We need a withdrawable vacuum circuit breaker for builders of indoor switchgear, so that a breaker can be taken out of its cubicle instead of leaving a whole board dead. Ratings are 12 kV, 50 Hz, 1250 A, 25 kA for 4 s with a 63 kA peak, 42 kV for a minute and 75 kV impulse, tested to IEC 62271-100. Keep 125 mm of air between bare phases and to earth, and 240 mm of creepage. It should last 10,000 operations, with no fan and at most 250 W of heat. We'd sell about 1,500 a year at a middling price, so cost counts, but not ahead of safety.

The cubicle already exists. It's 800 mm wide, with rails for a wheeled truck and a latch slot on each side for a 20 x 6 mm latch. The fixed contacts are 49 mm rounds, 210 mm between phases, in rows 280 and 555 mm above the rails, and they enter by 15 to 25 mm. Test to service position is 200 mm. The station's crank has a 12 mm square in a 28 mm socket. I want 30 turns at most, and no damage when somebody leans on it with 25 N m. Control is 220 V through a 58-pole plug. Stay within 750 mm wide, 750 mm above the rails with the plug lead, and 150 kg.

It must open within 60 ms of the command, close within 80 ms, and be ready to close again in 15 s. With the control supply dead, one person must still be able to close and trip it by hand. It must never be possible to rack it while closed, to close it between the two positions, or to close the cubicle's earthing switch unless the truck is in the test position.

# The design

**What 63 kA and a dead supply ask for**

Two lines of the brief shape most of this breaker. The 63 kA peak tries to blow butt contacts apart, at roughly 0.45 N per kA²: 63² x 0.45 is about 1,790 N. I set 2,400 N a pole when closed. And it must close by hand with no supply. A magnetic actuator is simpler, but it closes from a charged capacitor, so it loses. Springs that a motor or a person can charge do both.

I take a 9 mm contact gap and 3.5 mm of overtravel, so each drive rod moves 12.5 mm. A stack of 16 disc springs in each rod gives 1,340 N as the contacts touch and 2,400 N closed.

**Poles at 210 mm**

The interrupter has two 65 mm ceramics, 84 mm in diameter. In open air its outside offers about 130 mm of creepage against the 240 asked. I could lengthen the bottle or bury it. I bury it: a silicone cushion, then epoxy, pressure-gelled round bottle, terminals and mounting inserts. The cushion lies between ceramic and resin, which shrink differently. At 4,500 poles a year the moulds are justified.

The current runs from tulip to arm, upper terminal, fixed stem, contacts, moving stem, flexible link, lower terminal, arm and tulip. The stems are 28 mm copper, 615 mm² before their holes, at 2 A/mm². The link is 500 mm² of foils; 25 kA for 4 s is 50 A/mm² and warms it by about 60 K. The arms are 49 mm outside and 32 mm inside, about 1,080 mm². Joint faces are silvered.

The contacts are 54 mm copper-chromium discs on slotted copper cups. The slots lead the current round the axis, and its axial field keeps the arc diffuse. A stainless tube behind each disc carries the contact force past the slotted cup.

Each tulip has 24 fingers, so one carries 52 A. That makes 216,000 fingers a year, blanked from strip. The tulips are 78 mm over their springs, which leaves 132 mm between phases. Inside each pole, a moulded skirt and the sheds on the insulating rod lengthen the way from the live spring cup to the steel deck.

**Closing energy, and where the rest goes**

Closing compresses the contact springs: 3 x 1,870 N x 3.5 mm = 20 J. It also stretches three opening springs from 440 to 720 N over about 6.4 mm, another 11 J. Two closing springs on 25 mm cranks go from 270 to 1,190 N over 50 mm, 73 J together. The surplus covers friction and moving mass. Up to 42 J can be left, so an oil damper rated 60 J catches the cam shaft through a roller and lever.

The cam drives a roller lever and a link to the main shaft. From there each pole has a 32 mm crank, a 65.5 mm link and a rocker. Crank and link are nearly straight when closed, so the shaft's torque falls while the contact force rises. The cam dwells for 41 degrees, which gives the holding catch time to drop in. A half-shaft releases that catch for tripping.

The main shaft sees 135 N m. Cross pins would weaken it at the arms that carry this torque, so those sit on six splines, 21 by 25 mm; the light signal arms and the interlock cam are pinned. Over flanks 2 x 16 mm at 11.5 mm radius, with three quarters bearing, that is about 80 MPa. The shaft is 42CrMo4; the splined arms are C45, each kind broached at its own angle.

The motor turns at 10 rpm and a chain of 11:27 teeth slows it to 24 degrees a second, so the 190 degrees of charging take 8 s. Before that, the sprocket must follow the 170 degrees that the cam shaft turned in closing, another 7 s. The 50 N m at the cam shaft asks 20 N m of a 30 N m gear motor. By hand, a 1:26 worm needs 34 turns under load, after 30 idle ones. A one-way clutch bearing keeps the cam shaft from swinging back.

**A truck that can only be in two places**

The front beam latches in the cubicle with two sprung tongues, and a lead screw drives the truck away from it. A single 5 mm thread would take 40 turns; two starts give a 10 mm lead and 20 turns. The thread is left-handed, so that clockwise racks in. Pushing on six tulips takes about 900 N. The 25 N m abuse case gives about 8.4 kN at the screw, so the beam is 4 mm S355, welded to a nose in the middle and closed to a box beyond it.

Two square guide bars carry the interlocks:
- Between the end positions the left one lifts a plate, whose rod blocks the closing shaft.
- When the breaker closes, a rocker pushes a blade over waists in the bars. The truck can then move (20 - 16)/2 + 0.3 = 2.3 mm. Springs lift the blade separately, so a jammed blade can't hold back a trip.
- The earthing switch's pusher meets a plate that goes in only when a slide finds a notch in the right bar, in the test position.

**Making it at 1,500 a year**

Frame, covers and chassis are laser-cut and bent, since this volume doesn't pay for large press tools. Roof, back, slope, pole deck and rear wall are one folded 4 mm S235 plate. Four 5 mm partitions are welded in and the bearing seats bored in line afterwards, because welding moves them. The main shaft and the cam shaft are each located at one wall and float at the others. Rocker plates and toggle links are blanked. Cam, catches, pawl and rollers are case-hardened 16MnCr5. Front panel, flags and buttons are moulded in flame-retardant PC-ABS. I buy the motor, solenoids, switches, buffer, damper, chain, bearings, flexible links, disc springs and control plug.

Assembly starts with brazing the interrupters and casting the poles. The frame is welded, bored and coated, then takes rockers, main shaft, cam shaft, charging drive and latches. The poles are bolted on, and three adjustments follow: a shim under the buffer for the gap, the rod eyes for overtravel, the eye bolts for opening speed. Signals and wiring, chassis, arms and covers come last.

**Check against the brief**

- Width: met, 681 mm over the tongues. Height: met, about 665 mm above the rails at the conduit.
- Mass: met on paper. The design mass is 120 kg; an estimate of the pieces as made is nearer 135 kg. Weigh the first one.
- Contacts: met. They stand at 210, 280 and 555 mm. At 25 mm entry there are still 6 mm to the arm's end, and at 15 mm nearly 6 mm of the fingers' crowns are on the round.
- Latches and crank: met, 20 x 6 mm tongues, a 12 mm square and a mouth for the 28 mm socket. The buyer must confirm the places: 656 mm over the wheels, tongues 23 mm above the rails.
- Travel and turns: met, 200 mm in 20 turns.
- 25 N m on the crank: to be tested. I estimate 290 MPa in the beam against 355. That assumes a thread friction of about 0.12; the beam must also be worked out for a slicker thread.
- Air: met between phases, 132 mm, or about 129 with the fingers spread on the rounds. To the deck it isn't shown: about 127 mm round shed and skirt leaves only 2 mm to spare for tolerances, so the skirt, which ends 30 mm above the deck, must reach down to it. Creepage: about 250 mm there by estimate, to be measured. Outside it's missed: 52 mm along the lower boss, 99 down the body, 43 for the sheds and 36 over the base make 230 against 240, so the sheds must be deeper.
- Ratings, withstand voltages and 10,000 operations: to be tested to the standard.
- Heat: no fan, and about 45 micro-ohm a pole gives 3 x 1250² x 45e-6 = 210 W. To be measured.
- Opening and closing times: to be tested. Ready again in 15 s: to be tested. A whole turn of the sprocket takes 14.7 s by calculation, which leaves hardly any margin: under 9.8 rpm on load it's missed, so settle the motor's loaded speed or take a faster one.
- Control supply and plug: met, 220 V and 58 poles. Hand operation and the three interlocks: provided, to be proved on the first truck.
- Price: not costed; the parts list must be priced.

The weak spots stay open. An opening spring holds its rod down with 440 x 48.6/95 = 225 N against about 170 N of air pressure and bellows, which is a thin margin; if the forces' spread closes it, the springs must pull harder. The catch needs an estimated 5.5 ms of a 10 ms dwell, so time it at the fastest closing and lengthen the dwell if it's late. And contact wear eats overtravel at 300 N/mm: after 2 mm the force is down to the 1,790 N blow-off figure, so the rod eyes must be reset before then.

design.py (build123d, millimetres) builds the pieces and their assembly, and ends with product, the parts list, where each made piece names the folder of its shop programs. Part 1 of 8:

FILE: design.py
"""Withdrawable vacuum circuit breaker, 12 kV, 1250 A, 25 kA: open, discharged, in the test position."""
from math import acos, asin, atan2, cos, degrees, dist, hypot, pi, radians, sin, sqrt, tan

from build123d import *


def polar(centre, radius, angle):
    return centre[0] + radius * cos(radians(angle)), centre[1] + radius * sin(radians(angle))


def heading(a, b):
    return degrees(atan2(b[1] - a[1], b[0] - a[0])) % 360


def knee(a, reach_a, b, reach_b, side):
    """Where a bar about a meets a bar about b, left (1) or right (-1) of the line from a to b."""
    span = dist(a, b)
    return polar(a, reach_a, heading(a, b) + side * degrees(acos((reach_a**2 + span**2 - reach_b**2) / (2 * reach_a * span))))


O = (0, 0)
RIGHT, LEFT, REAR, FRONT, UP, DOWN = (1, 0, 0), (-1, 0, 0), (0, 1, 0), (0, -1, 0), (0, 0, 1), (0, 0, -1)
SIDES = (-1, 1)
RUN, CLOSE = 0.05, 0.03  # clearance of a running fit, and under a pinned hub; taken off the shaft
RACEWAY, CUP_FIT, NEEDLE_PLAY = 0.005, 0.02, 0.03  # drawn cups and roller clutches: shaft h5, housing N6, and the needles' envelope as fitted
TIGHT, SNUG = 0.04, 0.025  # interference of a press fit, and of one under 8
PLAY = 0.2  # end play between neighbours on a pin
FLOAT = 1.5  # each shaft is located at one wall, and has this room at the others, which welding moves
CLIPS = {4: (9, 0.7), 6: (12, 0.7), 8: (16, 1), 9: (18.5, 1.1), 12: (23, 1.3)}  # DIN 6799: groove, (outside, thickness)
CONICAL_WASHERS = {10: (16, 10.5, 1.5), 12: (18, 13, 1.5), 16: (24, 17, 2)}  # thread, (outside, bore, thickness); drawn pressed flat
BAR_WASHERS = {8: (18, 8.4, 2), 12: (29, 13, 3)}  # DIN 6796, for joints that carry the main current; drawn pressed flat
SERRATED_WASHERS = {4: (8, 4.3, 0.5), 6: (11, 6.4, 0.7), 8: (15, 8.4, 0.8)}  # DIN 6798 A; they cut through the paint, and earth what they hold
PLAIN_WASHERS = {4: (9, 4.3, 0.8), 6: (12, 6.4, 1.6), 8: (16, 8.4, 1.6), 10: (20, 10.5, 2), 16: (30, 17, 3)}  # ISO 7089
THICK_WASHER = (30, 13, 6)  # DIN 7349
COVER_WASHER, CHASSIS_WASHER = (18, 6.1, 1.4), (27, 12.4, 1.8)  # toothed contact washers, NF E 25-511
CLINCH_NUTS = {4: (7.9, 5.4, 2), 5: (8.7, 6.4, 2), 6: (11, 8.7, 4)}  # thread, (body, hole, height)

# Chassis; the shipping feet stand on z = 0, and the wheels run on rails at RAIL_Z
RAIL_Z = 7
FOOT_T, FOOT_W, FOOT_REACH, FOOT_HOLE_X, FOOT_SCREW, FOOT_EAR = 3, 38, 48, 39, (30, 22), 7
WHEEL_D, WHEEL_FLANGE_D, WHEEL_W, WHEEL_YS = 36, 40, 20, (46, 366)
WHEEL_Z = RAIL_Z + WHEEL_D / 2
WHEEL_RING_R, WHEEL_RING_W, WHEEL_RING_DEPTH = 12.5, 4, 1.2
AXLE_NECK_D, AXLE_NECK, AXLE_COLLAR, AXLE_HEXAGON, AXLE_THREAD = 16, 3.5, 6, 17, 19
FOOT_SCREWS = [(y + way * FOOT_SCREW[0], FOOT_SCREW[1]) for y, way in zip(WHEEL_YS, (1, -1))]
TRAY_X, TRAY_FRONT, TRAY_REAR, TRAY_BOTTOM, TRAY_TOP, TRAY_T, TRAY_FLANGE = 302, 30, 400, 10, 50, 2.5, 62
TRAY_FLOOR = TRAY_BOTTOM + TRAY_T
WHEEL_X = TRAY_X + AXLE_COLLAR + PLAY
CHASSIS_BOLTS = [(x, y) for x in (-260, 260) for y in (80, 355)]  # four M12 on 520 x 275
BEAM_X, BEAM_DEPTH, BEAM_H, BEAM_T = 326, 25, 42, 4
BEAM_SPAN_X, BEAM_SPAN_DEPTH = 290, 29  # its flanges are deeper under the frame
BEAM_BACK_XS, BEAM_BACK_T = (126, 250), 3  # plates that close it to a box beyond the nose
NOSE_X, NOSE_TIP_X, NOSE_DEPTH, NOSE_H, NOSE_T = 152, 125, 30, 46, 4
THRUST_PLATE_W, THRUST_PLATE_H, THRUST_PLATE_T = 180, 30, 2
HOUSING_Y, CRANK_END = -NOSE_T - THRUST_PLATE_T, -35.5
SCREW_Z, SCREW_D, SCREW_LEAD, SCREW_STARTS, SCREW_THREAD, SCREW_END = 30, 24, 10, 2, 250, 445  # Tr24x10 (P5) LH: the crank racks in clockwise
RACK_STROKE = 200
NUT_L, NUT_SCREW_X, NUT_PLATE_T = 30, 19.5, 12  # nut, plate, cheeks and beam bear the 8.4 kN of 25 N m on the crank
NUT_Y = TRAY_FRONT + TRAY_T + NUT_PLATE_T
HOUSING_FLOOR, THRUST_H, CIRCLIP_T, THRUST_WASHER = 5, 9, 1.5, (26, 17.2, 2)  # the ball bearing takes the screw's pull, the washer its push
DOG_Y, DOG_T, DOG_D, DOG_SEAT, DOG_TOOTH, DOG_ANGLE = BEAM_T + THRUST_WASHER[2], 4, 26, (20, 17), (16.5, 8), -135  # seat (across corners, flats), tooth (reach, width)
STRUT_LUG_X, STRUT_LUG_W = 17.5, 8
BAR_X, BAR_W, BAR_END, NOTCH, NOTCH_FLOOR, NOTCH_SLOPE = 33, 12, 370, 3, 4, 45
BAR_STOP_Y, STRIKER_Y = NUT_Y + RACK_STROKE + 3, 322
BLADE_Y, BLADE_T, BLADE_X, BLADE_Z, BLADE_FORK, BLADE_POST_Z = 143, 16, 44, 39, (8, 11), 67  # the fork is (width, depth)
WAIST_W, WAIST_L, LOCK_CHEEK_T = 7, 20, 12  # a closed breaker can be moved 2.3, and the position switches hold for 3
STUD_X = 54
TONGUE_Y, TONGUE_T, TONGUE_TIP, TONGUE_STROKE, TONGUE_SHOULDER = 15, 6, 340.5, 15, 180
TONGUE_GUIDE_X, TONGUE_GUIDE_T, TONGUE_TAIL = 130, 4, 124
STRUT_T, STRUT_Y, STRUT_STROKE, FEELER_X, STRUT_SPRING, TONGUE_SPRING = 4, 10.5, 5.5, 80, (21, 1.1), (13.5, 1.3)
BAR_PIN_YS = (BAR_STOP_Y, STRUT_Y + STRUT_T + STRUT_STROKE + 3)
WALL_SLOT = ((111, 29), (111, 35.5), 6)
SLIDE_Z, SLIDE_T, SLIDE_W, SLIDE_NOTCH, SLIDE_STROKE, SLIDE_EARS, SLIDE_PIN_X = 34, 6, 8, 10, 14, (125, 215), 271
SLIDE_Y = NUT_Y + PLAY + SLIDE_W / 2
SLIDE_SCREWS = [(x, SLIDE_Y + 11) for x in (145, 195)]
EARTH_PLATE_X, EARTH_PLATE_YS, EARTH_PLATE_W, EARTH_PLATE_T, EARTH_PLATE_RAMP = 309, (44, 325), 25, 4, (35, 16)  # its ramp is (length, depth)
EARTH_PLATE_PINS, EARTH_PLATE_SHIFT = [(291, 68), (291, 295)], (-SLIDE_STROKE, -10)
HANDLE_XS, HANDLE_D, HANDLE_SLOT = (190, 280), 6, 11
HANDLE_LEG, HANDLE_BEND, HANDLE_TURN, HANDLE_CANT = 18, 15, 75, 33  # a leg, a tight bend that is canted upward, then the bow
LOCK, LOCK_YS, LOCK_Z, LOCK_NOSE_Y = (-80, 36), (60, 200), 43, 110  # pivot (x, z)
LOCK_ROD, LOCK_ROD_L, ROD_GUIDE_Z = (36, 50), 183, 218
LIMIT_X, LIMIT_STROKE, LIMIT_TRAVEL, LIMIT_COUNTERBORE = 51, 5, 6, 9.5  # the position switches
LIMIT_YS = (STRIKER_Y + 6, STRIKER_Y - RACK_STROKE - 6)
LIMIT_SCREWS = [(LIMIT_X + 35, y + way * s) for y, way in zip(LIMIT_YS, (1, -1)) for s in (12, 48)]
LIMIT_TABS, LIMIT_TAB_X = [(10 + 10 * k, z) for k in range(5) for z in (-7, 7)], 69
EARTH_STUD_Y = 284
EARTH_BAR_X, EARTH_BAR_YS, EARTH_YS, EARTH_BAR_W, EARTH_BAR_T, EARTH_LEAD_IN = -140, (70, 360), (95, 335), 50, 4, (10, 3)  # under the tray
KEEPER_X, KEEPER_L, KEEPER_H = 294, 40, 20

# Frame; places in side view are (y, z)
FRAME_X, FRAME_FRONT, FRAME_BOTTOM, FRAME_TOP, FRAME_T = 294, 6, 55, 499, 4
BACK_Y, KINK_Z, DECK_FRONT, DECK_Z, FRAME_REAR, FRAME_BEND = 178, 281, 222, 119, 408, 5
INNER_X = FRAME_X - FRAME_T
SLOPE = heading((BACK_Y, KINK_Z), (DECK_FRONT, DECK_Z))
FLOOR_T, LIP_TOP = 3, 81
FLOOR_Z = FRAME_BOTTOM + FLOOR_T
WALL_XS, WALL_T, WALL_FRONT, WALL_REAR = (-182, -50, 50, 182), 5, 11, 258  # partitions
BAY_IN, BAY_OUT = WALL_XS[2] + WALL_T / 2, WALL_XS[3] - WALL_T / 2  # faces of the second and fourth bay
LIFT_HOLE, SIDE_HOLE, SMALL_HOLE = (141, 464), (79, 325), (136, 398)
GUARD_T, GUARD_SCREWS = 2, [(SIDE_HOLE[0], SIDE_HOLE[1] + s * 28) for s in SIDES]
STAY_SLOT_Z = 447
REAR_SLOT_L, REAR_SLOT_H, REAR_SLOT_Z, EARTH_HOLE = 116, 25, 85, (71, 73)
CABLE_HOLE, FLOOR_CABLE_HOLE = (145, 469), (212, 95)
SEAT_D, SEAT_L, NEEDLE_D, MAIN_SEAT_D, MAIN_NEEDLE_D = 42, 16, 32, 47, 37  # for HK2516 and HK3016
CAP_D, CAP_HOLE = 54, 44

# Covers; places in front view are (x, z)
COVER_Y, COVER_T, COVER_BOTTOM, COVER_SIDE, COVER_TOP, COVER_GAP = 2.5, 1.5, 57, 28, 15, 0.5
COVER_X, COVER_BACK = FRAME_X + COVER_GAP + COVER_T, COVER_Y + COVER_T
COVER_SCREW, COVER_SIDE_SCREW = (276, 70), (21, 399)
COVER_SPACER = (12, 4.3, COVER_GAP)  # bears the flange under each side screw
PANEL_W, PANEL_H, PANEL_Z, PANEL_DEPTH, PANEL_WALL, PANEL_ROOT = 382, 436, 280, 8, 2.5, 1.2
PANEL_Y = COVER_Y - PANEL_DEPTH
PANEL_SCREWS = [(x, z) for x in (-165, 165) for z in (97, 307, 477)]
PANEL_RIB_XS, PANEL_RIB_ZS, PANEL_RIB_T = (-135, -40, 40, 135), (137, 242, 327, 452), 1.4
BUTTON_X, BUTTON_Z, BUTTON_D, BUTTON_PROUD, BUTTON_L, BUTTON_STROKE, WELL_DEPTH = 70, 282, 33, 5, 41.5, 8, 21
CHARGE_FLAG_X, WINDOW_Z, COUNTER_Z = 108, 417, 359
WINDOWS = [((0, WINDOW_Z), 41, 28), ((CHARGE_FLAG_X, WINDOW_Z), 41, 28), ((0, COUNTER_Z), 22, 10)]
SHIELD_X, SHIELD_Y, SHIELD_TOP, SHIELD_T, SHIELD_REAR = 319, 75, 645, 2, 122
WING_FRONT, WING_BOTTOM, WING_TOP, CORNER_SCREW = 23, 79, 639, (298, 629)
WING_SCREWS = [(100, 125), (100, 428)]
SHIELD_SCREWS = [(x, 90) for x in (-240, 0, 240)]
STRIKER_X, STRIKER_W, STRIKER_DEPTH, STRIKER_HS, STRIKER_CORNER, STRIKER_TAB = 250, 33, 70, (123, 142), 10, 20  # its web is (front, rear) high
RAMP_YS, RAMP_ZS, RAMP_W, RAMP_T = (258, 436), (75, 161), 22, 3
RAMP_BOLTS, RAMP_SPARE_Z = [(282, 104), (354, 104)], 140
RAMP_BOSS_D, RAMP_BOSS_H, RAMP_BOSS_HOLE = 20, 4, 14
RAMP_X = FRAME_X + RAMP_BOSS_H
PLUG_AT, PLUG_TILT, PLUG_W, PLUG_L, PLUG_PIVOT, PLUG_LEVER_SWING = (-4, 36, 629), 17, 64, 209, (110, -51), 70
ELBOW_AT, ELBOW_W, ELBOW_H, ELBOW_NECK, ELBOW_HOLE = (-108, 40), 48, 49, 41, 42
ELBOW_SCREWS = [(ELBOW_AT[0] - 33, ELBOW_AT[1] + s * 18) for s in SIDES]
CONDUIT_D, CONDUIT_ROOT, CONDUIT_BORE, CONDUIT_PITCH, CONDUIT_Z = 36, 32, 29, 7, 524
CONDUIT_WAY = [(-215, 33, 523), (-262, 17, 528), (-290, 5, 547), (-300, 0, 577), (-289, 3, 610), (-258, 13, 636), (-194, 28, 652), (-105, 35, 650)]

# Poles
POLE_XS, POLE_Y, ARM_ZS = (-210, 0, 210), 330, (RAIL_Z + 280, RAIL_Z + 555)
BASE_W, BASE_L, BASE_H = 130, 156, 32
POLE_BOLTS = [(x, y) for x in (-48, 48) for y in (-58, 58)]
POLE_D, POLE_FOOT_D, SHOULDER_Z, HEAD_D = 106, 120, 509, 78
BOSS_D, BOSS_L, BEAD_D, BEAD_W = 74, 98, 81, 12
SHED_ZS, SHED_D, SHED_T, SHED_SHIFT, SWELL_D, SWELL_TOP = (171, 189, 207, 225), 115, 11, 23, 100, 271
TERMINAL_D, TERMINAL_HEAD_D, TERMINAL_FACE, TERMINAL_SEAT, TERMINAL_SEAT_D, CAVITY_D, CAVITY_FLAT = 45, 60, 90, -1, 31, 86, 20
TERMINAL_SCREW_Z = TERMINAL_SEAT + THICK_WASHER[2] + BAR_WASHERS[12][2]
SKIRT_ZS, SKIRT_RS, MOUTH_RS, DECK_HOLE = (30, 78), (44.7, 47.7, 48.3), (54.5, 53), 112  # the skirt inside each pole: 250 of creepage to the deck
LINK_SEAT_Z, STEM_SEAT_Z = ARM_ZS[0] - 15, ARM_ZS[1] - 15  # flats under the terminals
FLEX_R, FLEX_T, FLEX_LOOP_Y, FLEX_BEND, FLEX_HOLE = 41.5, 10, -32, 8, 33
LINK_SCREW_R, LINK_SCREW_ANGLE, LINK_PLATE_ANGLE, LINK_PLATE_T = 32, 20, 28, 4
LINK_SCREWS = [polar(O, LINK_SCREW_R, 90 - s * LINK_SCREW_ANGLE) for s in SIDES]
STEM_HEXAGON, STEM_WASHER_T, STEM_PINS, STEM_PIN_D, STEM_PIN_L, STEM_PIN_DEPTH = 24, 6, [(-10, 0), (10, 0)], 3, 24, 9
STEM_BOLT_HEAD, STEM_BOLT_L, STEM_BOLT_TAPPED, STEM_BOLT_DRILLED, STUD_THREAD, STUD_RELIEF = (17, 30), 38, 19, 23, 16, 3  # the head is (across flats, height)
STEM_TAPPED, STEM_DRILLED = 27, 33
TOUCH_FORCE, CONTACT_FORCE = 1340, 2400  # newtons in each pole, as the contacts touch and closed
ARM_D, ARM_L, ARM_FLOOR = 49, 147, 16
SLEEVE_D, BELL_D, BELL_L, SLEEVE_L, SLEEVE_STRETCH = 59, 94, 41, 174, 1
ARM_Y = POLE_Y + TERMINAL_FACE
TULIP_Y, FINGERS, FINGER_L, FINGER_T, FINGER_WAIST, FINGER_BACK = 556, 24, 42, 4, 28, 37  # tulip 49
GARTER_YS, GARTER_D, CAGE_YS, CAGE_T, CAGE_NOTCH = (4, 10, 32, 38), 4, (13, 19), 1.5, 1.5
# Interrupter, heights from its middle
BOTTLE_Z, BOTTLE_D, BOTTLE_BORE, CERAMIC_L, BOTTLE_END, END_CAP_T, CUSHION_T = 422, 84, 72, 65, 77, 1.5, 2
GAP, WIPE = 9, 3.5
CONTACT_D, CONTACT_T, CUP_H, STEM_D, NECK_D, STEM_END, COLLAR_Z = 54, 4, 18, 28, 32, -109, -38
CUP_BACK = GAP / 2 + CONTACT_T + CUP_H
SLOT_SAW, SLOT_AT, SLOT_TILT, SLOTS = (63, 1.5), (40, 10, 9), 22, 4
SLIT_R, SLIT_W, SLIT_ANGLE, CONTACT_SUPPORT = 11, 2, -32, (18, 14, CUP_H - 6)
BELLOWS, END_SHIELD, BELLOWS_SHIELD, SHIELD_SHEET = (46, 35), (34, 20, 3), (26, 23, 2), 1  # outside, bore; radius, depth, inside corner
STEM_Z = BOTTLE_Z + STEM_END
BELLOWS_Z = BOTTLE_Z - BOTTLE_END + END_CAP_T
VAPOUR_SHIELD_R, GUIDE_FLANGE_T, GUIDE_STUDS = 34, 3, [(-25, 0), (25, 0)]
# Insulating rod
ROD_Z, SPRING_CUP_Z, SPRING_CUP_H, SPRING_CUP_FLOOR, STACK_L, STUD_HEAD = 107, 190, 57, 6.5, 34.5, 6
DISC_SPRING, DISCS, DISC_LAND = (31.5, 16.3, 1.5), 16, 0.6  # outside, bore, thickness
STACK_Z, EYE_SLOT = SPRING_CUP_Z + SPRING_CUP_FLOOR, [(-0.6, 0), (0.4, 0)]
EYE_THREAD, EYE_ENGAGED, INSERT_TAPPED, INSERT_DRILLED, ROD_NUT_H = (12, 1.25), 15, 21, 24, 6  # M12x1.25: half a turn of the eye sets the wipe by 0.6

# Mechanism: shafts at (y, z), angles from +y toward +z
MAIN, ROCK, CAM, LEVER, DRIVE, RELEASE, CATCH, FLAG, AUX = (147, 180), (235, 89), (80, 329), (150, 287), (52, 176.5), (44, 262), (130, 249), (102, WINDOW_Z), (75, 374)
SHAFT_D, PIVOT_D, SMALL_D, PIN_D, FLAG_D = 25, 16, 12, 10, 8
ARM_T, LINK_T, CATCH_T, PAWL_T, HUB_D, HUB_L = 16, 5, 10, 8, 26, 47
HUB_BUSH, SPROCKET_BUSH, BUSH_OVERSIZE = (18, PIVOT_D, 15), (28, SHAFT_D + 0.04, 25), 0.07  # ISO 3547: outside, bore, length
SPROCKET_PIN_D, FINGER_PIN_D, FLAG_PIN_D = 6, 4, 3  # ISO 8752
SPLINES, SPLINE_BORE, SPLINE_W, SPLINE_FLOOR_W, SPLINE_ANGLE, SPLINE_PLAY = 6, 21, 5, 5.5, 162, 0.02  # the main shaft: ISO 14, 6 x 21 x 25
SPLINE_ANGLES = [SPLINE_ANGLE + 360 * k / SPLINES for k in range(SPLINES)]
SPLINE_FLOOR = (SPLINE_W - SPLINE_PLAY + SPLINE_FLOOR_W * cos(pi / SPLINES)) / 2 / sin(pi / SPLINES)
JOURNAL_D, JOURNAL_COLLAR_D, JOURNAL_COLLAR_L = 30, 38, 10  # sleeves on the splines, on which the needles run
KEY_W, KEY_H, KEY_L, KEY_SUNK, KEYWAY_DEPTH, KEY_ANGLE, KEY_BOSS_R = 8, 7, 14, 4, 3.3, 180, 22  # the cam shaft: DIN 6885 B
KEY_FLOOR, KEYWAY_TOP = SHAFT_D / 2 - KEY_SUNK, SHAFT_D / 2 + KEYWAY_DEPTH
SET_SCREW_D, SET_SCREW_L = 6, 6  # ISO 4026; they only keep the hubs from sliding
PIN_HEAD_D, PIN_HEAD_H, PIN_TAIL = 14, 3, 3.5
LINK_X = ARM_T / 2 + PLAY + LINK_T / 2
CHEEK_X = LINK_X + LINK_T + PLAY
SHORT_GRIP, LONG_GRIP = 2 * (LINK_X + PLAY) + LINK_T, 2 * (CHEEK_X + PLAY) + LINK_T
PIN_SIDES = (-1, 1, 1)  # the side of each pole on which its pins have their heads
ROCKER_FRONT, ROCKER_REAR, ROCKER_SPRING = ROCK[0] - MAIN[0], POLE_Y - ROCK[0], (-48, -8)
ROCKER_TILT = degrees(asin((GAP + WIPE) / 2 / ROCKER_REAR))
ROD_PIN, ROCKER_PIN = polar(ROCK, ROCKER_REAR, -ROCKER_TILT), polar(ROCK, ROCKER_FRONT, 180 - ROCKER_TILT)
SPRING_PIN = polar(ROCK, hypot(*ROCKER_SPRING), heading(O, ROCKER_SPRING) - ROCKER_TILT)
CRANK_R, TOGGLE_L, ARM_R, SIGNAL_R, LEVER_L, DRIVE_LINK_L = 32, 65.5, 42, 28, 60, 107
CRANK_PIN = knee(MAIN, CRANK_R, ROCKER_PIN, TOGGLE_L, -1)
SWING = heading(MAIN, knee(MAIN, CRANK_R, polar(ROCK, ROCKER_FRONT, 180 + ROCKER_TILT), TOGGLE_L, -1)) - heading(MAIN, CRANK_PIN)
DRIVE_ANGLE, LATCH_ANGLE, BUFFER_ANGLE = 163.5, 112, -40
OVERRUN, LATCH_GAP, LATCH_SLANT = 1.5, 0.9, 10  # turn from the cam's full lift to the stop; room for the holding catch to drop in; slant of its nose
DRIVE_PIN, SIGNAL_PIN, LATCH_PIN, BUFFER_PIN = polar(MAIN, ARM_R, DRIVE_ANGLE), polar(MAIN, SIGNAL_R, DRIVE_ANGLE), polar(MAIN, ARM_R, LATCH_ANGLE), polar(MAIN, ARM_R, BUFFER_ANGLE)
ROLLER, ROLLER_CLOSED = (knee(LEVER, LEVER_L, polar(MAIN, ARM_R, DRIVE_ANGLE + a), DRIVE_LINK_L, -1) for a in (0, SWING))
CAM_X, ROLLER_D, LATCH_ROLLER_D, EYE_R, ARM_HUB_R = 101, 24, 18, 11, 19
CAM_BASE, CAM_TOP = 19, round(dist(CAM, ROLLER_CLOSED) - ROLLER_D / 2 - 0.05, 1)
CAM_RISE, CAM_DWELL, CAM_TIP = 125, 225, 266  # the dwell holds the poles closed for 10 ms, and the latch sets in 5.5
CAM_SHIFT = (CAM_TOP**2 - CAM_BASE**2) / (2 * (CAM_TOP - CAM_BASE * cos(radians(CAM_DWELL - CAM_RISE))))  # of the rising arc's centre
CHARGED, PAWL_CREST = 190, 201  # turns of the cam shaft: on its catch, and with the pawl lifted most; the pawl lets go at 186
FLYWHEEL_D, FLYWHEEL_SLOT = 120, 18  # the spring cranks; they slow the contacts to 0.6 m/s
BACKSTOP_D, BACKSTOP_L, BACKSTOP_SEAT_D, BACKSTOP_JOURNAL, ROLLER_BEARING_D = 52, 15, 64, SHAFT_D + 0.02, 14  # CSK25 on a shaft n6
BACKSTOP_FLANGE_D, BACKSTOP_FLANGE_T, BACKSTOP_LIP_D, BACKSTOP_LIP_T, RETAINER_T, CAM_COLLAR_D, CAM_SPACER_D, CAM_SPACER_L = 80, 7, 46, 2, 2, 29.5, 31, 6.8
BACKSTOP_X = BAY_OUT + WALL_T + BACKSTOP_FLANGE_T - BACKSTOP_L / 2
BACKSTOP_XS = [BACKSTOP_X + s * BACKSTOP_L / 2 for s in SIDES]
RETAINER_SCREWS = [polar(O, 35, 90 + 120 * k) for k in range(3)]
SPRING_CRANK_R, CRANK_SEAT_D, CRANK_COLLAR_D, CRANK_THREAD_L = 25, 14, 17, 13
SPRING_ROLLER_W, SPRING_ROLLER_ROOT, SPRING_ROLLER_GROOVE, CRANK_WASHER = 12, 16, 7, (24, 8.4, 2)
SPRING_CRANK_XS = (WALL_XS[2] - SEAT_L / 2 - FLOAT - ARM_T / 2, BACKSTOP_XS[1] + CAM_SPACER_L + PLAY + ARM_T / 2)
CLOSING_XS = (0, sum(SPRING_CRANK_XS))
CLEVIS_H = 24
CLOSING_ANCHOR = (34, FLOOR_Z + CLEVIS_H)
CLOSING_PIN = polar(CAM, SPRING_CRANK_R, heading(CAM, CLOSING_ANCHOR))
OPENING_ANGLE, EYE_BOLT, LUG_REACH, LUG_T, LUG_W = 94, (8, 50, 18, 9), 28, 4, 30  # DIN 444: thread, length, outside and thickness of the eye
OPENING_ANCHOR = polar(SPRING_PIN, 91, OPENING_ANGLE)  # each spring holds its rod open with 225 N, against 170 N of air pressure and bellows
OPENING_NUT = polar(OPENING_ANCHOR, LUG_REACH, OPENING_ANGLE)
CLOSING_SPRING, OPENING_SPRING = (42, 6.5), (25, 4.5)  # outside, wire
CHAIN_X, CHAIN_PITCH, CHAIN_ROLLER, CHAIN_LINKS, TEETH, TOOTH_TIP, SPROCKET_T = 133, 12.7, 8.5, 44, (11, 27), 3.2, 7  # ISO 606 08B
CHAIN_SEATED, CHAIN_PLATES, CHAIN_PLATE_H, CHAIN_WAIST, CHAIN_PIN = (6, 16), ((3.9, 5.5), (5.7, 7.2)), 11.8, 8.4, (4.45, 16.6)
WHEEL_FACE_X, DRIVE_WHEEL_D, DRIVE_WHEEL_T, STUD_R, DRIVE_PIN_D, DRIVE_PIN_R, DRIVE_PIN_LAG = 152.5, 98, 8, 32, 8, 24, 45
CAM_T, CAM_HUB_D, CAM_HUB_END, CAM_HUB_FILLET, CAM_BOSS_R = 15, 36.5, 24, 0.5, 14
SPROCKET_ENDS = (CAM_X + CAM_HUB_END + PLAY - CHAIN_X, WHEEL_FACE_X - PLAY - CHAIN_X)
PINION_BORE, PINION_HUB_D, PINION_HUB_L, PINION_PIN_X, CLUTCH_D, CLUTCH_BORE, CLUTCH_L = 22, 30, 21, -14, 26, 20, 26
PAWL_R, PAWL_ANGLE, PAWL_LIFT, PAWL_TAIL_R, LIMIT_ROD_R, LIMIT_ROD_LEAD = 39, 245, 25, 20, 56, 20
CHARGE_ROLLER_ANGLE = heading(CAM, RELEASE) + degrees(acos(STUD_R / dist(CAM, RELEASE))) + CHARGED
CLOSING_CATCH_L = round(sqrt(dist(CAM, RELEASE) ** 2 - STUD_R**2) - LATCH_ROLLER_D / 2, 1)
CHARGE_ROLLER_X, PAWL_X = WHEEL_FACE_X + DRIVE_WHEEL_T + PLAY + CATCH_T / 2, WHEEL_FACE_X - PLAY - PAWL_T / 2
WHEEL_GAP = 2  # from the drive wheel to the levers that its roller meets
CLOSING_CATCH_X, DAMPER_LEVER_X = (WHEEL_FACE_X + DRIVE_WHEEL_T + WHEEL_GAP + t / 2 for t in (CATCH_T, PAWL_T))
PAWL_PIN, CHARGE_ROLLER = polar(CAM, PAWL_R, PAWL_ANGLE), polar(CAM, STUD_R, CHARGE_ROLLER_ANGLE)
LIMIT_ROD = polar(CAM, LIMIT_ROD_R, PAWL_ANGLE - PAWL_CREST - LIMIT_ROD_LEAD)
PAWL_WIRE, PAWL_COIL_R, PAWL_COIL_PITCH, PAWL_COIL_TURN, PAWL_LEG_ANGLE = 0.8, 6.2, 0.9, 765, 125  # the pawl's torsion spring
PAWL_LEGS, PAWL_HOOK_R, PAWL_HOOK_L = (34, 14), 1.6, 3
PAWL_COIL_H = PAWL_COIL_PITCH * PAWL_COIL_TURN / 360
PAWL_COIL_X = -PAWL_T / 2 - PLAY - PAWL_WIRE / 2 - PAWL_COIL_H
PAWL_COIL_ENDS = [polar(O, PAWL_COIL_R, PAWL_LEG_ANGLE - 90 - a) for a in (0, PAWL_COIL_TURN)]
PAWL_HOOK_ANGLE = PAWL_LEG_ANGLE + 180 - PAWL_COIL_TURN
PAWL_HOOK = polar(PAWL_COIL_ENDS[1], PAWL_LEGS[1] + PAWL_HOOK_R, PAWL_HOOK_ANGLE)
PAWL_REST = polar(polar(PAWL_PIN, PAWL_COIL_R + (PAWL_WIRE + FINGER_PIN_D) / 2, PAWL_ANGLE + PAWL_LEG_ANGLE - 90), PAWL_LEGS[0] - 4, PAWL_ANGLE + PAWL_LEG_ANGLE)
STUD_GRIPS = (PAWL_T + 3.3, CATCH_T + 2 * PLAY)  # of the pawl with its spring, and of the roller
STOP_FLANK = BUFFER_ANGLE + SWING + OVERRUN + degrees(acos((ARM_HUB_R - EYE_R) / ARM_R))
CLOSING_STOP = polar(polar(MAIN, ARM_HUB_R + PIN_D / 2 + RUN, STOP_FLANK), 30, STOP_FLANK - 90)
WORM_X, WORM_MODULE, WORM_PITCH_D, WORM_TEETH, WORM_SPAN = 157, 2, 22.4, 26, 60  # DIN 3976, self-locking
WORM_L, WORM_NECK_D, WORM_HEAD_D, WORM_NOSE, WORM_SOCKET, WORM_PIN_AT, WORM_WASHER = 28, 17, 16, 55, (8, 10), -22, (28, 12.2, 1.5)
WORM_WHEEL_W, WORM_HUB_D, WORM_BRACKET_W, WORM_BRACKET_ZS = 14, 36, 37, (-24, 56)
WORM_Z = DRIVE[1] + (WORM_PITCH_D + WORM_MODULE * WORM_TEETH) / 2
WORM_SCREWS = [(DRIVE[0] + y, DRIVE[1] + z) for y, z in ((-12, 42), (12, -16))]
UNIT_W = 33  # gearbox and solenoids
SHIM_T, CHAIN_TAKE_UP = 1, 1.5  # shims are chosen to suit from 0.5 to 2; the charging drive slides this far each way
MOTOR_X = BAY_IN + SHIM_T
MOTOR_SCREWS = [(DRIVE[0] + y, DRIVE[1] + z) for y, z in ((-24, 26), (-24, -84), (26, -28))]
RELEASE_TILT, PADDLE_FLAT, PADDLE_W, PADDLE_T, PADDLE_SCREW_X, TRIP_TONGUE_W = 10, 4, 28, 3, 16, 12
CLOSE_COIL, TRIP_COIL, COIL_STROKE = (54.5, 238), (27, 177), 8  # the plunger's end of each case
COIL_L, COIL_H, COIL_D, YOKE_T, COIL_HOLES, TRIP_ROD_L = 50, 30, 23, 4, (10, 40), 63.5  # the fixing screws end 1 short of the yoke's inside
CLOSE_COIL_SCREWS, TRIP_COIL_SCREWS = [polar(CLOSE_COIL, s, 0) for s in COIL_HOLES], [(-BUTTON_X, TRIP_COIL[1] - s) for s in COIL_HOLES]
TRIP_BRACKET_T, TRIP_BRACKET_ZS, TRIP_BRACKET_SCREWS = 3, (179, 215), [(40, 187), (40, 207)]
TRIP_BRACKET_Y = TRIP_COIL[0] - UNIT_W / 2 - TRIP_BRACKET_T
CATCH_X, CATCH_SWING, CATCH_PIN_ANGLE, NOTCH_W, NOTCH_ANGLE = -105, 13.5, 55, 14, heading(RELEASE, CATCH) + 7
HOLDING_T, CATCH_HUB_R, CATCH_RIM, CATCH_FINGER, CATCH_EAR_R, CATCH_EAR_ANGLE, CATCH_EYE = 8, 14, (3, 14.5), (51, 11.5), 28, 12, 5  # rim (depth, angle), finger (reach, offset)
CATCH_EAR, CATCH_ANCHOR, CATCH_SPRING = polar(CATCH, CATCH_EAR_R, CATCH_EAR_ANGLE - CATCH_SWING), (BACK_Y - FRAME_T - CLEVIS_H, 326), (16, 2)
TRIPPED, LATCHED = -7, 14  # turn of the half-shaft
TRIP_ARM_L, TRIP_ARM_W, POST_R, POST_WAIST, RETURN_SPAN, RETURN_SPRING = 33, 8, 28, 5, 45, (7, 0.8)
RETURN_ARM_X = BAY_OUT + WALL_T + 2 * POST_WAIST + CATCH_T / 2
RETURN_SIDES = (1, -1)  # of the release shaft's arm, and of the half-shaft's
RETURN_POST = polar(RELEASE, POST_R, 270)
RETURN_ANCHOR = polar(RETURN_POST, RETURN_SPAN, 0)
BLADE_POST, BLADE_ANCHOR, BLADE_SPRING_X = (BLADE_Y, BLADE_POST_Z), (BLADE_Y, BLADE_POST_Z + RETURN_SPAN), BAY_IN - WALL_T - POST_WAIST
ARM_STOPS = [polar(polar(RELEASE, 20, 270 + a), TRIP_ARM_W / 2 + 3 + RUN, a + way) for a, way in ((0, 0), (LATCHED, 0), (TRIPPED, 180))]
BUFFER_X, BUFFER_Y, BUFFER_H, BUFFER_STROKE, BUFFER_FOOT = WALL_XS[1] - SEAT_L / 2 - PLAY - ARM_T / 2, 182, 65, 3.5, 6  # it brakes the last third of the gap
BUFFER_D, BUFFER_ROD_D, BUFFER_ROD_IN, BUFFER_FOOT_L, BUFFER_PAD_T, WELD_CHAMFER = 25, 8, 38, 52, 10, 4
BUFFER_Z = FLOOR_Z + BUFFER_PAD_T + SHIM_T
BUFFER_HOLES = [(0, s * 20) for s in SIDES]
DAMPER_AT, DAMPER_H, DAMPER_STROKE = (BAY_OUT + BAY_IN + BUFFER_X, 52, FRAME_TOP - FRAME_T - BUFFER_PAD_T), 100, 22  # takes the 31 to 42 J that a closing leaves in the flywheels
DAMPER, DAMPER_LEVER_L, DAMPER_HUB_R, DAMPER_NOSE_R, DAMPER_REST = (21, 354), 32, 10, 7, -12
DAMPER_FLANK = degrees(acos((DAMPER_HUB_R - DAMPER_NOSE_R) / DAMPER_LEVER_L))
DAMPER_ANGLE = heading(DAMPER, CHARGE_ROLLER) - 360 + DAMPER_FLANK - degrees(acos((DAMPER_HUB_R + LATCH_ROLLER_D / 2) / dist(DAMPER, CHARGE_ROLLER)))
DAMPER_NOSE = polar(DAMPER, DAMPER_LEVER_L, DAMPER_ANGLE)
DAMPER_PRESSED = DAMPER_NOSE[1] - polar(DAMPER, DAMPER_LEVER_L, DAMPER_REST)[1]
DAMPER_STOP = polar(polar(DAMPER, DAMPER_HUB_R + 3 + RUN, DAMPER_REST - DAMPER_FLANK), 13, DAMPER_REST - DAMPER_FLANK + 90)
AUX_ARM_X, FLAG_ARM_X = (x + SEAT_L / 2 + room + CATCH_T / 2 for x, room in zip(WALL_XS, (FLOAT, PLAY)))
FLAG_R, FLAG_W, FLAG_ARM, FLAG_ROD_L, AUX_ARM, AUX_ROD_L, STRIP_T = 94, 44, 50, 232, 14, 199, 2
FLAG_PIN, AUX_PIN = knee(FLAG, FLAG_ARM, SIGNAL_PIN, FLAG_ROD_L, 1), knee(AUX, AUX_ARM, SIGNAL_PIN, AUX_ROD_L, 1)
FLAG_WALL, FLAG_HUB_D, FLAG_SPAN, FLAG_HUB_END, FLAG_PIN_X, SWITCH_LEVER_R = 2.4, 14, (169.7, 207.3), -25, 79, 26
ROD_STUD_D, ROD_STUD_HEAD, ROD_STUD_THREAD = 6, (10, 3), 7
STRIP_X = CATCH_T / 2 + PLAY + STRIP_T / 2
SIGNAL_CAM_X, SIGNAL_CAM_BASE, SIGNAL_CAM_REACH, SIGNAL_CAM_ANGLE = 65, 17, 42, 349
PROP, PROP_X, PROP_CAM_ANGLE, LOBE_R = (80, 132), BAY_IN - WALL_T - 2 * POST_WAIST - LINK_T / 2, 280, 7  # the lever that bars closing while closed
PROP_LOBES = [polar(MAIN, SIGNAL_CAM_REACH - LOBE_R, PROP_CAM_ANGLE + a) for a in (0, SWING)]
PROP_TAIL = PROP_LOBES[0][1] - LOBE_R - PROP[1]
PROP_SWING = heading(PROP, PROP_LOBES[1]) - degrees(asin((PROP_TAIL + LOBE_R) / dist(PROP, PROP_LOBES[1])))
PROP_POST = polar(PROP, POST_R, 0)
PROP_ANCHOR = polar(PROP_POST, RETURN_SPAN, 90)
FEELER_ANGLE = heading(FLAG, CAM) - degrees(asin((SIGNAL_CAM_BASE + 1.5) / dist(FLAG, CAM)))
FEELER_HEEL, FEELER_TOE, INTERLOCK_SPREAD = (89, 0), (32, -50), 31.5
CHARGE_SWITCH, CHARGE_SWITCH_W, CHARGE_TAB_Y = (77, 430), 31, 29
SWITCH_LEVER_X = BAY_OUT - CHARGE_SWITCH_W / 2
CHARGE_TABS = {f"{gang + 1}{tab}": (10.3 * (gang - 1) - CHARGE_SWITCH_W / 2, z) for gang in range(3) for tab, z in ((2, 3), (4, 8), (1, 13))}  # 1 common, 2 break, 4 make
CHARGE_SWITCH_SCREWS = [(CHARGE_SWITCH[0] + y, CHARGE_SWITCH[1] + z) for y, z in ((-5, 13), (17, 3))]
AUX_SCREWS = [(AUX[0] + s * 18, AUX[1] + s * 20) for s in SIDES]
AUX_WAFER_T, AUX_TAB_Y, AUX_TAB_Z = 8.3, 12, 33  # make contacts above, break contacts below
AUX_WAFERS = [-14 - AUX_WAFER_T * k for k in range(8)]
COUNTER_YS, COUNTER_W, COUNTER_PIVOT = (6, 34), 32, (27, COUNTER_Z)
COUNTER_SCREWS = [(20, COUNTER_Z + s * 7) for s in SIDES]
BOARD, BOARD_SIZE, BOARD_T, BOARD_GAP, BARRIER_T = (106, 327), (100, 160), 1.6, 10, 1
BOARD_X = BARRIER_T + BOARD_GAP - INNER_X
BOARD_SCREWS = [(-40, -70), (-40, 70), (40, -70), (40, 70), (40, -18)]
BOARD_HOLES = [(BOARD[0] + y, BOARD[1] + z) for y, z in BOARD_SCREWS]
BOARD_SOCKETS = {"J1": (28, 22), "J2": (28, -42)}
RECTIFIERS = {load: (65, 385 - 40 * k) for k, load in enumerate(("motor", "trip", "close"))}  # on the wall that faces the board, which cools them
RECTIFIER_W, RECTIFIER_H, RECTIFIER_WALL, RECTIFIER_TAB_Z = 28.5, 11, 0.8, 22  # KBPC case
RECTIFIER_TABS = {"plus": (-9, -9), "L": (9, -9), "minus": (9, 9), "N": (-9, 9)}

# Wiring
CONTROL_VOLTS, MOTOR_AMPS, COIL_AMPS, SIGNAL_AMPS = 220, 0.5, 1.1, 0.5
GROMMET_HOLE, GROMMET_BORE, EARTH_SCREW = 35, 28, (45, 462)
COUPLER = (INNER_X - 17, 112, 337)  # where the chassis is unplugged
BRIDGE_L, BRIDGE_SPAN, BRIDGE_H, BRIDGE_W, BRIDGE_T, BRIDGE_BEND = 40, 20, 10, 8, 2, 2
MOTOR_Z, MOTOR_LEAD, COIL_TABS, COIL_TAB_Z, TAB_L = -64, (UNIT_W + 50, 35), [(-6, -38), (6, -38)], -22, 7
TIES = {  # bridges for the cable ties: the plate, the foot on it, the way it stands, the way the bundle runs
    "roof": ("Back plate", (ELBOW_AT[0], 95, FRAME_TOP - FRAME_T), DOWN, REAR),
    "board": ("Partition A", (-BAY_OUT - WALL_T, CABLE_HOLE[0], 392), LEFT, DOWN),
    "auxiliary top": ("Partition A", (-BAY_OUT, 125, 407), RIGHT, DOWN),
    "auxiliary foot": ("Partition A", (-BAY_OUT, 125, 347), RIGHT, DOWN),
    "trip top": ("Partition A", (-BAY_OUT, 165, 257), RIGHT, DOWN),
    "trip middle": ("Partition A", (-BAY_OUT, 183, 177), RIGHT, DOWN),
    "trip foot": ("Partition A", (-BAY_OUT, 90, 119), RIGHT, FRONT),
    "trunk": ("Back plate", (0, CABLE_HOLE[0], FRAME_TOP - FRAME_T), DOWN, RIGHT),
    "right fork": ("Back plate", (104, CABLE_HOLE[0], FRAME_TOP - FRAME_T), DOWN, RIGHT),
    "right bay": ("Back plate", (215, CABLE_HOLE[0], FRAME_TOP - FRAME_T), DOWN, RIGHT),
    "drive top": ("Partition C", (BAY_IN, 145, 397), RIGHT, DOWN),
    "drive middle": ("Partition C", (BAY_IN, 130, 292), RIGHT, DOWN),
    "drive foot": ("Partition C", (BAY_IN, 110, 177), RIGHT, DOWN),
    "coupler top": ("Right side plate", (INNER_X, 112, 432), LEFT, DOWN),
    "coupler foot": ("Right side plate", (INNER_X, 112, 267), LEFT, DOWN),
    "floor": ("Right side plate", (INNER_X, 112, 172), LEFT, DOWN),
    "floor hole": ("Floor", (256, 102, FLOOR_Z), UP, LEFT),
    "tray front": ("Tray", (190, 165, TRAY_FLOOR), UP, REAR),
    "tray rear": ("Tray", (190, 295, TRAY_FLOOR), UP, REAR),
}


# ---------------------------------------------------------------- sketches and features

def outline(*corners):
    """A face through corners (u, v), or (u, v, radius) where they are rounded."""
    runs = []
    for before, corner, after in zip(corners[-1:] + corners[:-1], corners, corners[1:] + corners[:1]):
        at = Vector(corner[:2])
        if len(corner) < 3:
            runs.append([at])
            continue
        a, b = (Vector(before[:2]) - at).normalized(), (Vector(after[:2]) - at).normalized()
        half, radius = acos(a.dot(b)) / 2, corner[2]
        runs.append([at + a * (radius / tan(half)), at + (a + b).normalized() * (radius / sin(half) - radius), at + b * (radius / tan(half))])
    return contour(*runs)


def contour(*runs):
    """A face through runs of one point, or of three on an arc, with straight lines between them."""
    edges = []
    for run, following in zip(runs, runs[1:] + runs[:1]):
        if len(run) == 3:
            edges.append(Edge.make_three_point_arc(*run))
        if (Vector(run[-1]) - Vector(following[0])).length > 1e-6:
            edges.append(Edge.make_line(run[-1], following[0]))
    face = Face(Wire(edges))
    return face if face.normal_at().Z > 0 else -face


def arc(centre, radius, start, end):
    return [polar(centre, radius, a) for a in (start, (start + end) / 2, end)]


def disc(at, d):
    return Face(Wire.make_circle(d / 2, Plane(origin=(*at, 0))))


def rect(u0, v0, u1, v1, *radius):
    return outline(*[(u, v, *radius) for u, v in ((u0, v0), (u1, v0), (u1, v1), (u0, v1))])


def window(at, w, h, *radius):
    return rect(at[0] - w / 2, at[1] - h / 2, at[0] + w / 2, at[1] + h / 2, *radius)


def hexagon(across):
    return outline(*[polar(O, across / sqrt(3), 60 * k) for k in range(6)])


def hull(*circles):
    """The outline round circles (centre, radius), listed anticlockwise."""
    normals = [heading(a, b) - degrees(acos((ra - rb) / dist(a, b))) for (a, ra), (b, rb) in zip(circles, circles[1:] + circles[:1])]
    return contour(*[arc(c, r, start, start + (end - start) % 360) for (c, r), start, end in zip(circles, normals[-1:] + normals[:-1], normals)])


def slot(a, b, w):
    return hull((a, w / 2), (b, w / 2))


def beside(line, t):
    """The line that runs t to the left of this one."""
    ways = [heading(a, b) for a, b in zip(line, line[1:])]
    turns = [0, *[(b - a + 180) % 360 - 180 for a, b in zip(ways, ways[1:])], 0]
    return [polar(p, t / cos(radians(turn / 2)), way + turn / 2 + 90) for p, way, turn in zip(line, ways[:1] + ways, turns)]


def folded(line, t, radius=None):
    """The section of a bent sheet that lies to the left of line; the inside radius is t unless given."""
    radius, other = radius or t, beside(line, t)
    lefts = [(heading(b, c) - heading(a, b)) % 360 < 180 for a, b, c in zip(line, line[1:], line[2:])]
    near = [(*p, radius + t * left) for p, left in zip(line[1:], lefts)]
    far = [(*p, radius + t * (not left)) for p, left in zip(other[1:], lefts)]
    return outline(line[0], *near, line[-1], other[-1], *far[::-1], other[0])


def pad(axis, faces, start, end, mode=Mode.ADD, draft=0):
    """Extrudes sketches in (y, z), (x, z) or (x, y) along X, Y or Z; with draft they narrow toward end."""
    plane = {"X": Plane.YZ.offset(start), "Y": Plane.XZ.offset(-start), "Z": Plane.XY.offset(start)}[axis]
    way = Vector({"X": RIGHT, "Y": REAR, "Z": UP}[axis]) * (1 if end > start else -1)
    placed = [plane * face for face in (faces if isinstance(faces, list) else [faces])]
    extrude([face if face.normal_at().dot(way) > 0 else -face for face in placed], abs(end - start), dir=way, taper=draft, mode=mode)


def pocket(axis, faces, start, end, draft=0):
    pad(axis, faces, start, end, Mode.SUBTRACT, draft)


def drill(axis, places, d, start, end):
    pocket(axis, [disc(at, d) for at in places], start, end)


def turn(axis, profile, mode=Mode.ADD, at=(0, 0, 0)):
    """Revolves a half section, given as a face or as corners (radius, length along the axis)."""
    across, normal, way = {"X": (UP, REAR, RIGHT), "Y": (DOWN, RIGHT, REAR), "Z": (FRONT, LEFT, UP)}[axis]
    face = profile if isinstance(profile, Face) else outline(*profile)
    revolve(Plane(at, across, normal) * face, Axis(at, way), mode=mode)


def shaft(d, start, end, grooves=(), clip=None, lead=1):
    """Half section of a chamfered shaft with DIN 6799 grooves that begin at the lengths given."""
    corners = [(0, start), (d / 2 - lead, start), (d / 2, start + lead)]
    for s in grooves:
        a, b = s - 0.025, s + CLIPS[clip][1] + 0.025
        corners += [(d / 2, a), (clip / 2, a), (clip / 2, b), (d / 2, b)]
    return corners + [(d / 2, end - lead), (d / 2 - lead, end), (0, end)]


def ring(outside, bore, start, end):
    return rect(bore / 2, start, outside / 2, end)


def helical(section, lead, turns, left=False):
    """Turns of a helix about Z; section gives its corners (radius, height)."""
    path = Wire([Edge.make_helix(lead, lead, section[0][0], lefthand=left)])
    one = Solid.sweep(Plane.XZ * outline(*section), path, is_frenet=True)
    return [Pos(0, 0, k * lead) * one for k in turns]


def flanks(inner, outer, inner_w, outer_w, z=0):
    return [(inner, z - inner_w / 2), (outer, z - outer_w / 2), (outer, z + outer_w / 2), (inner, z + inner_w / 2)]


def toward(at, way, across=None):
    """The place of a piece whose z points that way."""
    return Plane(at, across or (REAR if abs(way[0]) > 0.9 else RIGHT), way).location


def swung(x, pivot, angle=0):
    """The place of a lever whose y points at that angle."""
    return Pos(x, *pivot) * Rot(angle, 0, 0)


def hook_ends(a, pin_a, b, pin_b, wire):
    """The two ends of a tension spring that is hooked over pins at a and b; an eye counts as a pin of negative size."""
    return polar(a, (pin_a + wire) / 2, heading(b, a)), polar(b, (pin_b + wire) / 2, heading(a, b))


CLOSING_ENDS = hook_ends(CLOSING_ANCHOR, PIN_D, CLOSING_PIN, SPRING_ROLLER_ROOT, CLOSING_SPRING[1])
OPENING_ENDS = hook_ends(OPENING_ANCHOR, -EYE_BOLT[0], SPRING_PIN, PIN_D, OPENING_SPRING[1])
CATCH_ENDS = hook_ends(CATCH_ANCHOR, PIN_D, CATCH_EAR, -CATCH_EYE, CATCH_SPRING[1])
RETURN_ENDS, PROP_ENDS, BLADE_ENDS = (hook_ends(anchor, 3, post, 3, RETURN_SPRING[1]) for anchor, post in ((RETURN_ANCHOR, RETURN_POST), (PROP_ANCHOR, PROP_POST), (BLADE_ANCHOR, BLADE_POST)))

def clip_seats(start, end, clip):
    """Where two clips begin that hold a shaft outside the faces at start and end."""
    return start - PLAY - CLIPS[clip][1], end + PLAY


BAY_FACES = (BAY_IN - WALL_T, BAY_OUT + WALL_T)
TRIP_BAY_FACES = (-BAY_FACES[1], -BAY_FACES[0])
ROCKER_SEATS = (1 - INNER_X, INNER_X - 1 - CLIPS[12][1])
LEVER_SEATS, RELEASE_SEATS = clip_seats(BAY_OUT, BAY_FACES[1], 12), clip_seats(BAY_OUT - 1, BAY_FACES[1], 9)
CATCH_SEATS, HALF_SEATS = clip_seats(-BAY_IN - 1, TRIP_BAY_FACES[1], 12), clip_seats(TRIP_BAY_FACES[0], 1 - BAY_OUT, 9)
FLAG_SEATS = clip_seats(-BAY_IN - 1, FLAG_HUB_END, 6)
LOCK_EARS = (LOCK_YS[0] - 0.5 - TRAY_T, LOCK_YS[1] + 0.5 + TRAY_T)
LOCK_SEATS = clip_seats(*LOCK_EARS, 4)


# ---------------------------------------------------------------- standard parts

def make_cap_screw(d, length):  # ISO 4762
    head, key = {3: (5.5, 2.5), 4: (7, 3), 5: (8.5, 4), 6: (10, 5), 8: (13, 6), 10: (16, 8), 12: (18, 10), 16: (24, 14)}[d]
    with BuildPart() as part:
        turn("Z", [(0, -length), (d / 2, -length), (d / 2, 0), (head / 2, 0), (head / 2, 0.9 * d), (head / 2 - 0.1 * d, d), (0, d)])
        pocket("Z", hexagon(key), 0.45 * d, d)
    return part.part


def make_pan_screw(d, length):  # ISO 7045, and tapping screws
    head, high = {2.5: (4.8, 2), 4: (8, 3.1), 5: (9.5, 3.7), 6: (12, 4.6)}[d]
    with BuildPart() as part:
        turn("Z", [(0, -length), (d / 2, -length), (d / 2, 0), (head / 2, 0), (head / 2, high, 0.55 * high), (0, high)])
        pocket("Z", [window(O, d, d / 5), window(O, d / 5, d)], high / 2, high)
    return part.part


def make_hex_bolt(d, length):  # ISO 4017
    across, high = {5: (8, 3.5), 8: (13, 5.3), 12: (18, 7.5)}[d]
    with BuildPart() as part:
        pad("Z", hexagon(across), 0, high)
        pad("Z", disc(O, d), 0, -length)
    return part.part


def make_set_screw():  # ISO 4026
    r = SET_SCREW_D / 2
    with BuildPart() as part:
        turn("Z", [(0, -SET_SCREW_L), (r - 0.6, -SET_SCREW_L), (r, 0.6 - SET_SCREW_L), (r, 0), (0, 0)])
        pocket("Z", hexagon(r), -2.3, 0)
    return part.part


def make_key():  # DIN 6885 B; the origin is on the shaft's axis
    with BuildPart() as part:
        pad("X", rect(KEY_FLOOR, -KEY_W / 2, KEY_FLOOR + KEY_H, KEY_W / 2), -KEY_L / 2, KEY_L / 2)
        chamfer(part.edges().filter_by(Axis.X), 0.3)
    return part.part


def make_eye_bolt():  # DIN 444
    d, length, outside, t = EYE_BOLT
    with BuildPart() as part:
        pad("X", disc(O, outside), -t / 2, t / 2)
        pad("Z", disc(O, d), 0, length)
        drill("X", [O], d, -t / 2, t / 2)
    return part.part


def make_nut(d):  # ISO 4032
    across, high = {3: (5.5, 2.4), 5: (8, 4.7), 8: (13, 6.8), 10: (16, 8.4)}[d]
    with BuildPart() as part:
        pad("Z", hexagon(across), 0, high)
        drill("Z", [O], d, 0, high)
    return part.part


def make_lock_nut(d):  # ISO 7040, ISO 7040
    plain, (seat, high, collar, rim) = make_nut(d), {8: (6.8, 9.2, 6.1, 5.2), 10: (8.4, 11.4, 7.5, 6.4)}[d]
    with BuildPart() as part:
        add(plain)
        turn("Z", [(d / 2, seat), (collar, seat), (rim, high), (d / 2, high)])
    return part.part


def make_thin_nut():  # ISO 4035 M12x1.25
    with BuildPart() as part:
        pad("Z", hexagon(18), 0, ROD_NUT_H)
        drill("Z", [O], EYE_THREAD[0], 0, ROD_NUT_H)
    return part.part


def make_clinch_nut(d):
    body, shank, high = CLINCH_NUTS[d]
    with BuildPart() as part:
        turn("Z", [(d / 2, -0.9), (shank / 2, -0.9), (shank / 2, 0), (body / 2, 0), (body / 2, high), (d / 2, high)])
    return part.part


def make_clinch_stud(d, length):  # its head is pressed in flush, and is not drawn
    with BuildPart() as part:
        pad("Z", disc(O, d), 0, length)
    return part.part


def make_weld_stud():  # ISO 13918 PT M3x8
    with BuildPart() as part:
        turn("Z", [(0, 0), (2.25, 0), (2.25, 0.8), (1.5, 0.8), (1.5, 8), (0, 8)])
    return part.part


def make_tube(outside, bore, length):  # washers; also the outside of bearings, clutches, slotted pins and bellows
    with BuildPart() as part:
        turn("Z", ring(outside, bore, 0, length))
    return part.part


def make_wrapped_bush(outside, bore, length):
    return make_tube(outside + BUSH_OVERSIZE, bore, length)


def make_drawn_cup(outside, bore, length):
    return make_tube(outside, bore + NEEDLE_PLAY, length)


def make_backstop_ring(seat, track):  # the balls and sprags between its two rings are drawn as a bead
    half = BACKSTOP_L / 2
    with BuildPart() as part:
        turn("X", [(seat / 2, -half), (seat / 2, half), (track / 2, half), (track / 2, 3), (track / 2 + 3, 0), (track / 2, -3), (track / 2, -half)])
    return part.part


def coil_spring(outside, wire, length):  # the room that its coils and hooks take
    return make_tube(outside, outside - 2 * wire, length)


def make_clip(groove):  # DIN 6799
    outside, t = CLIPS[groove]
    with BuildPart() as part:
        turn("Z", ring(outside, groove, 0, t))
        pocket("Z", rect(0, -0.425 * groove, outside, 0.425 * groove), 0, t)
    return part.part


def make_circlip():  # DIN 471, 17 x 1.5
    with BuildPart() as part:
        pad("Z", [disc((-0.4, 0), 20.2), rect(7, -4.5, 11.8, 4.5, 1.5)], 0, CIRCLIP_T)
        pocket("Z", [disc(O, 16.2), rect(7, -0.75, 12, 0.75)] + [disc((9.8, s * 2.6), 1.7) for s in SIDES], 0, CIRCLIP_T)
    return part.part


def make_flanged_bush(bore):  # ISO 3547
    r = bore / 2
    with BuildPart() as part:
        turn("Z", [(r, -WALL_T), (r + 1, -WALL_T), (r + 1, 0), (r + 4, 0), (r + 4, 1), (r, 1)])
    return part.part


# ---------------------------------------------------------------- frame

BACK_LINE = [(FRAME_REAR, FRAME_BOTTOM), (FRAME_REAR, DECK_Z), (DECK_FRONT, DECK_Z), (BACK_Y, KINK_Z), (BACK_Y, FRAME_TOP), (FRAME_FRONT, FRAME_TOP)]
BACK_INSIDE = [(*p, *r) for p, r in zip(beside(BACK_LINE, FRAME_T), ([], [FRAME_BEND], [FRAME_BEND + FRAME_T], [FRAME_BEND + FRAME_T], [FRAME_BEND], []))]
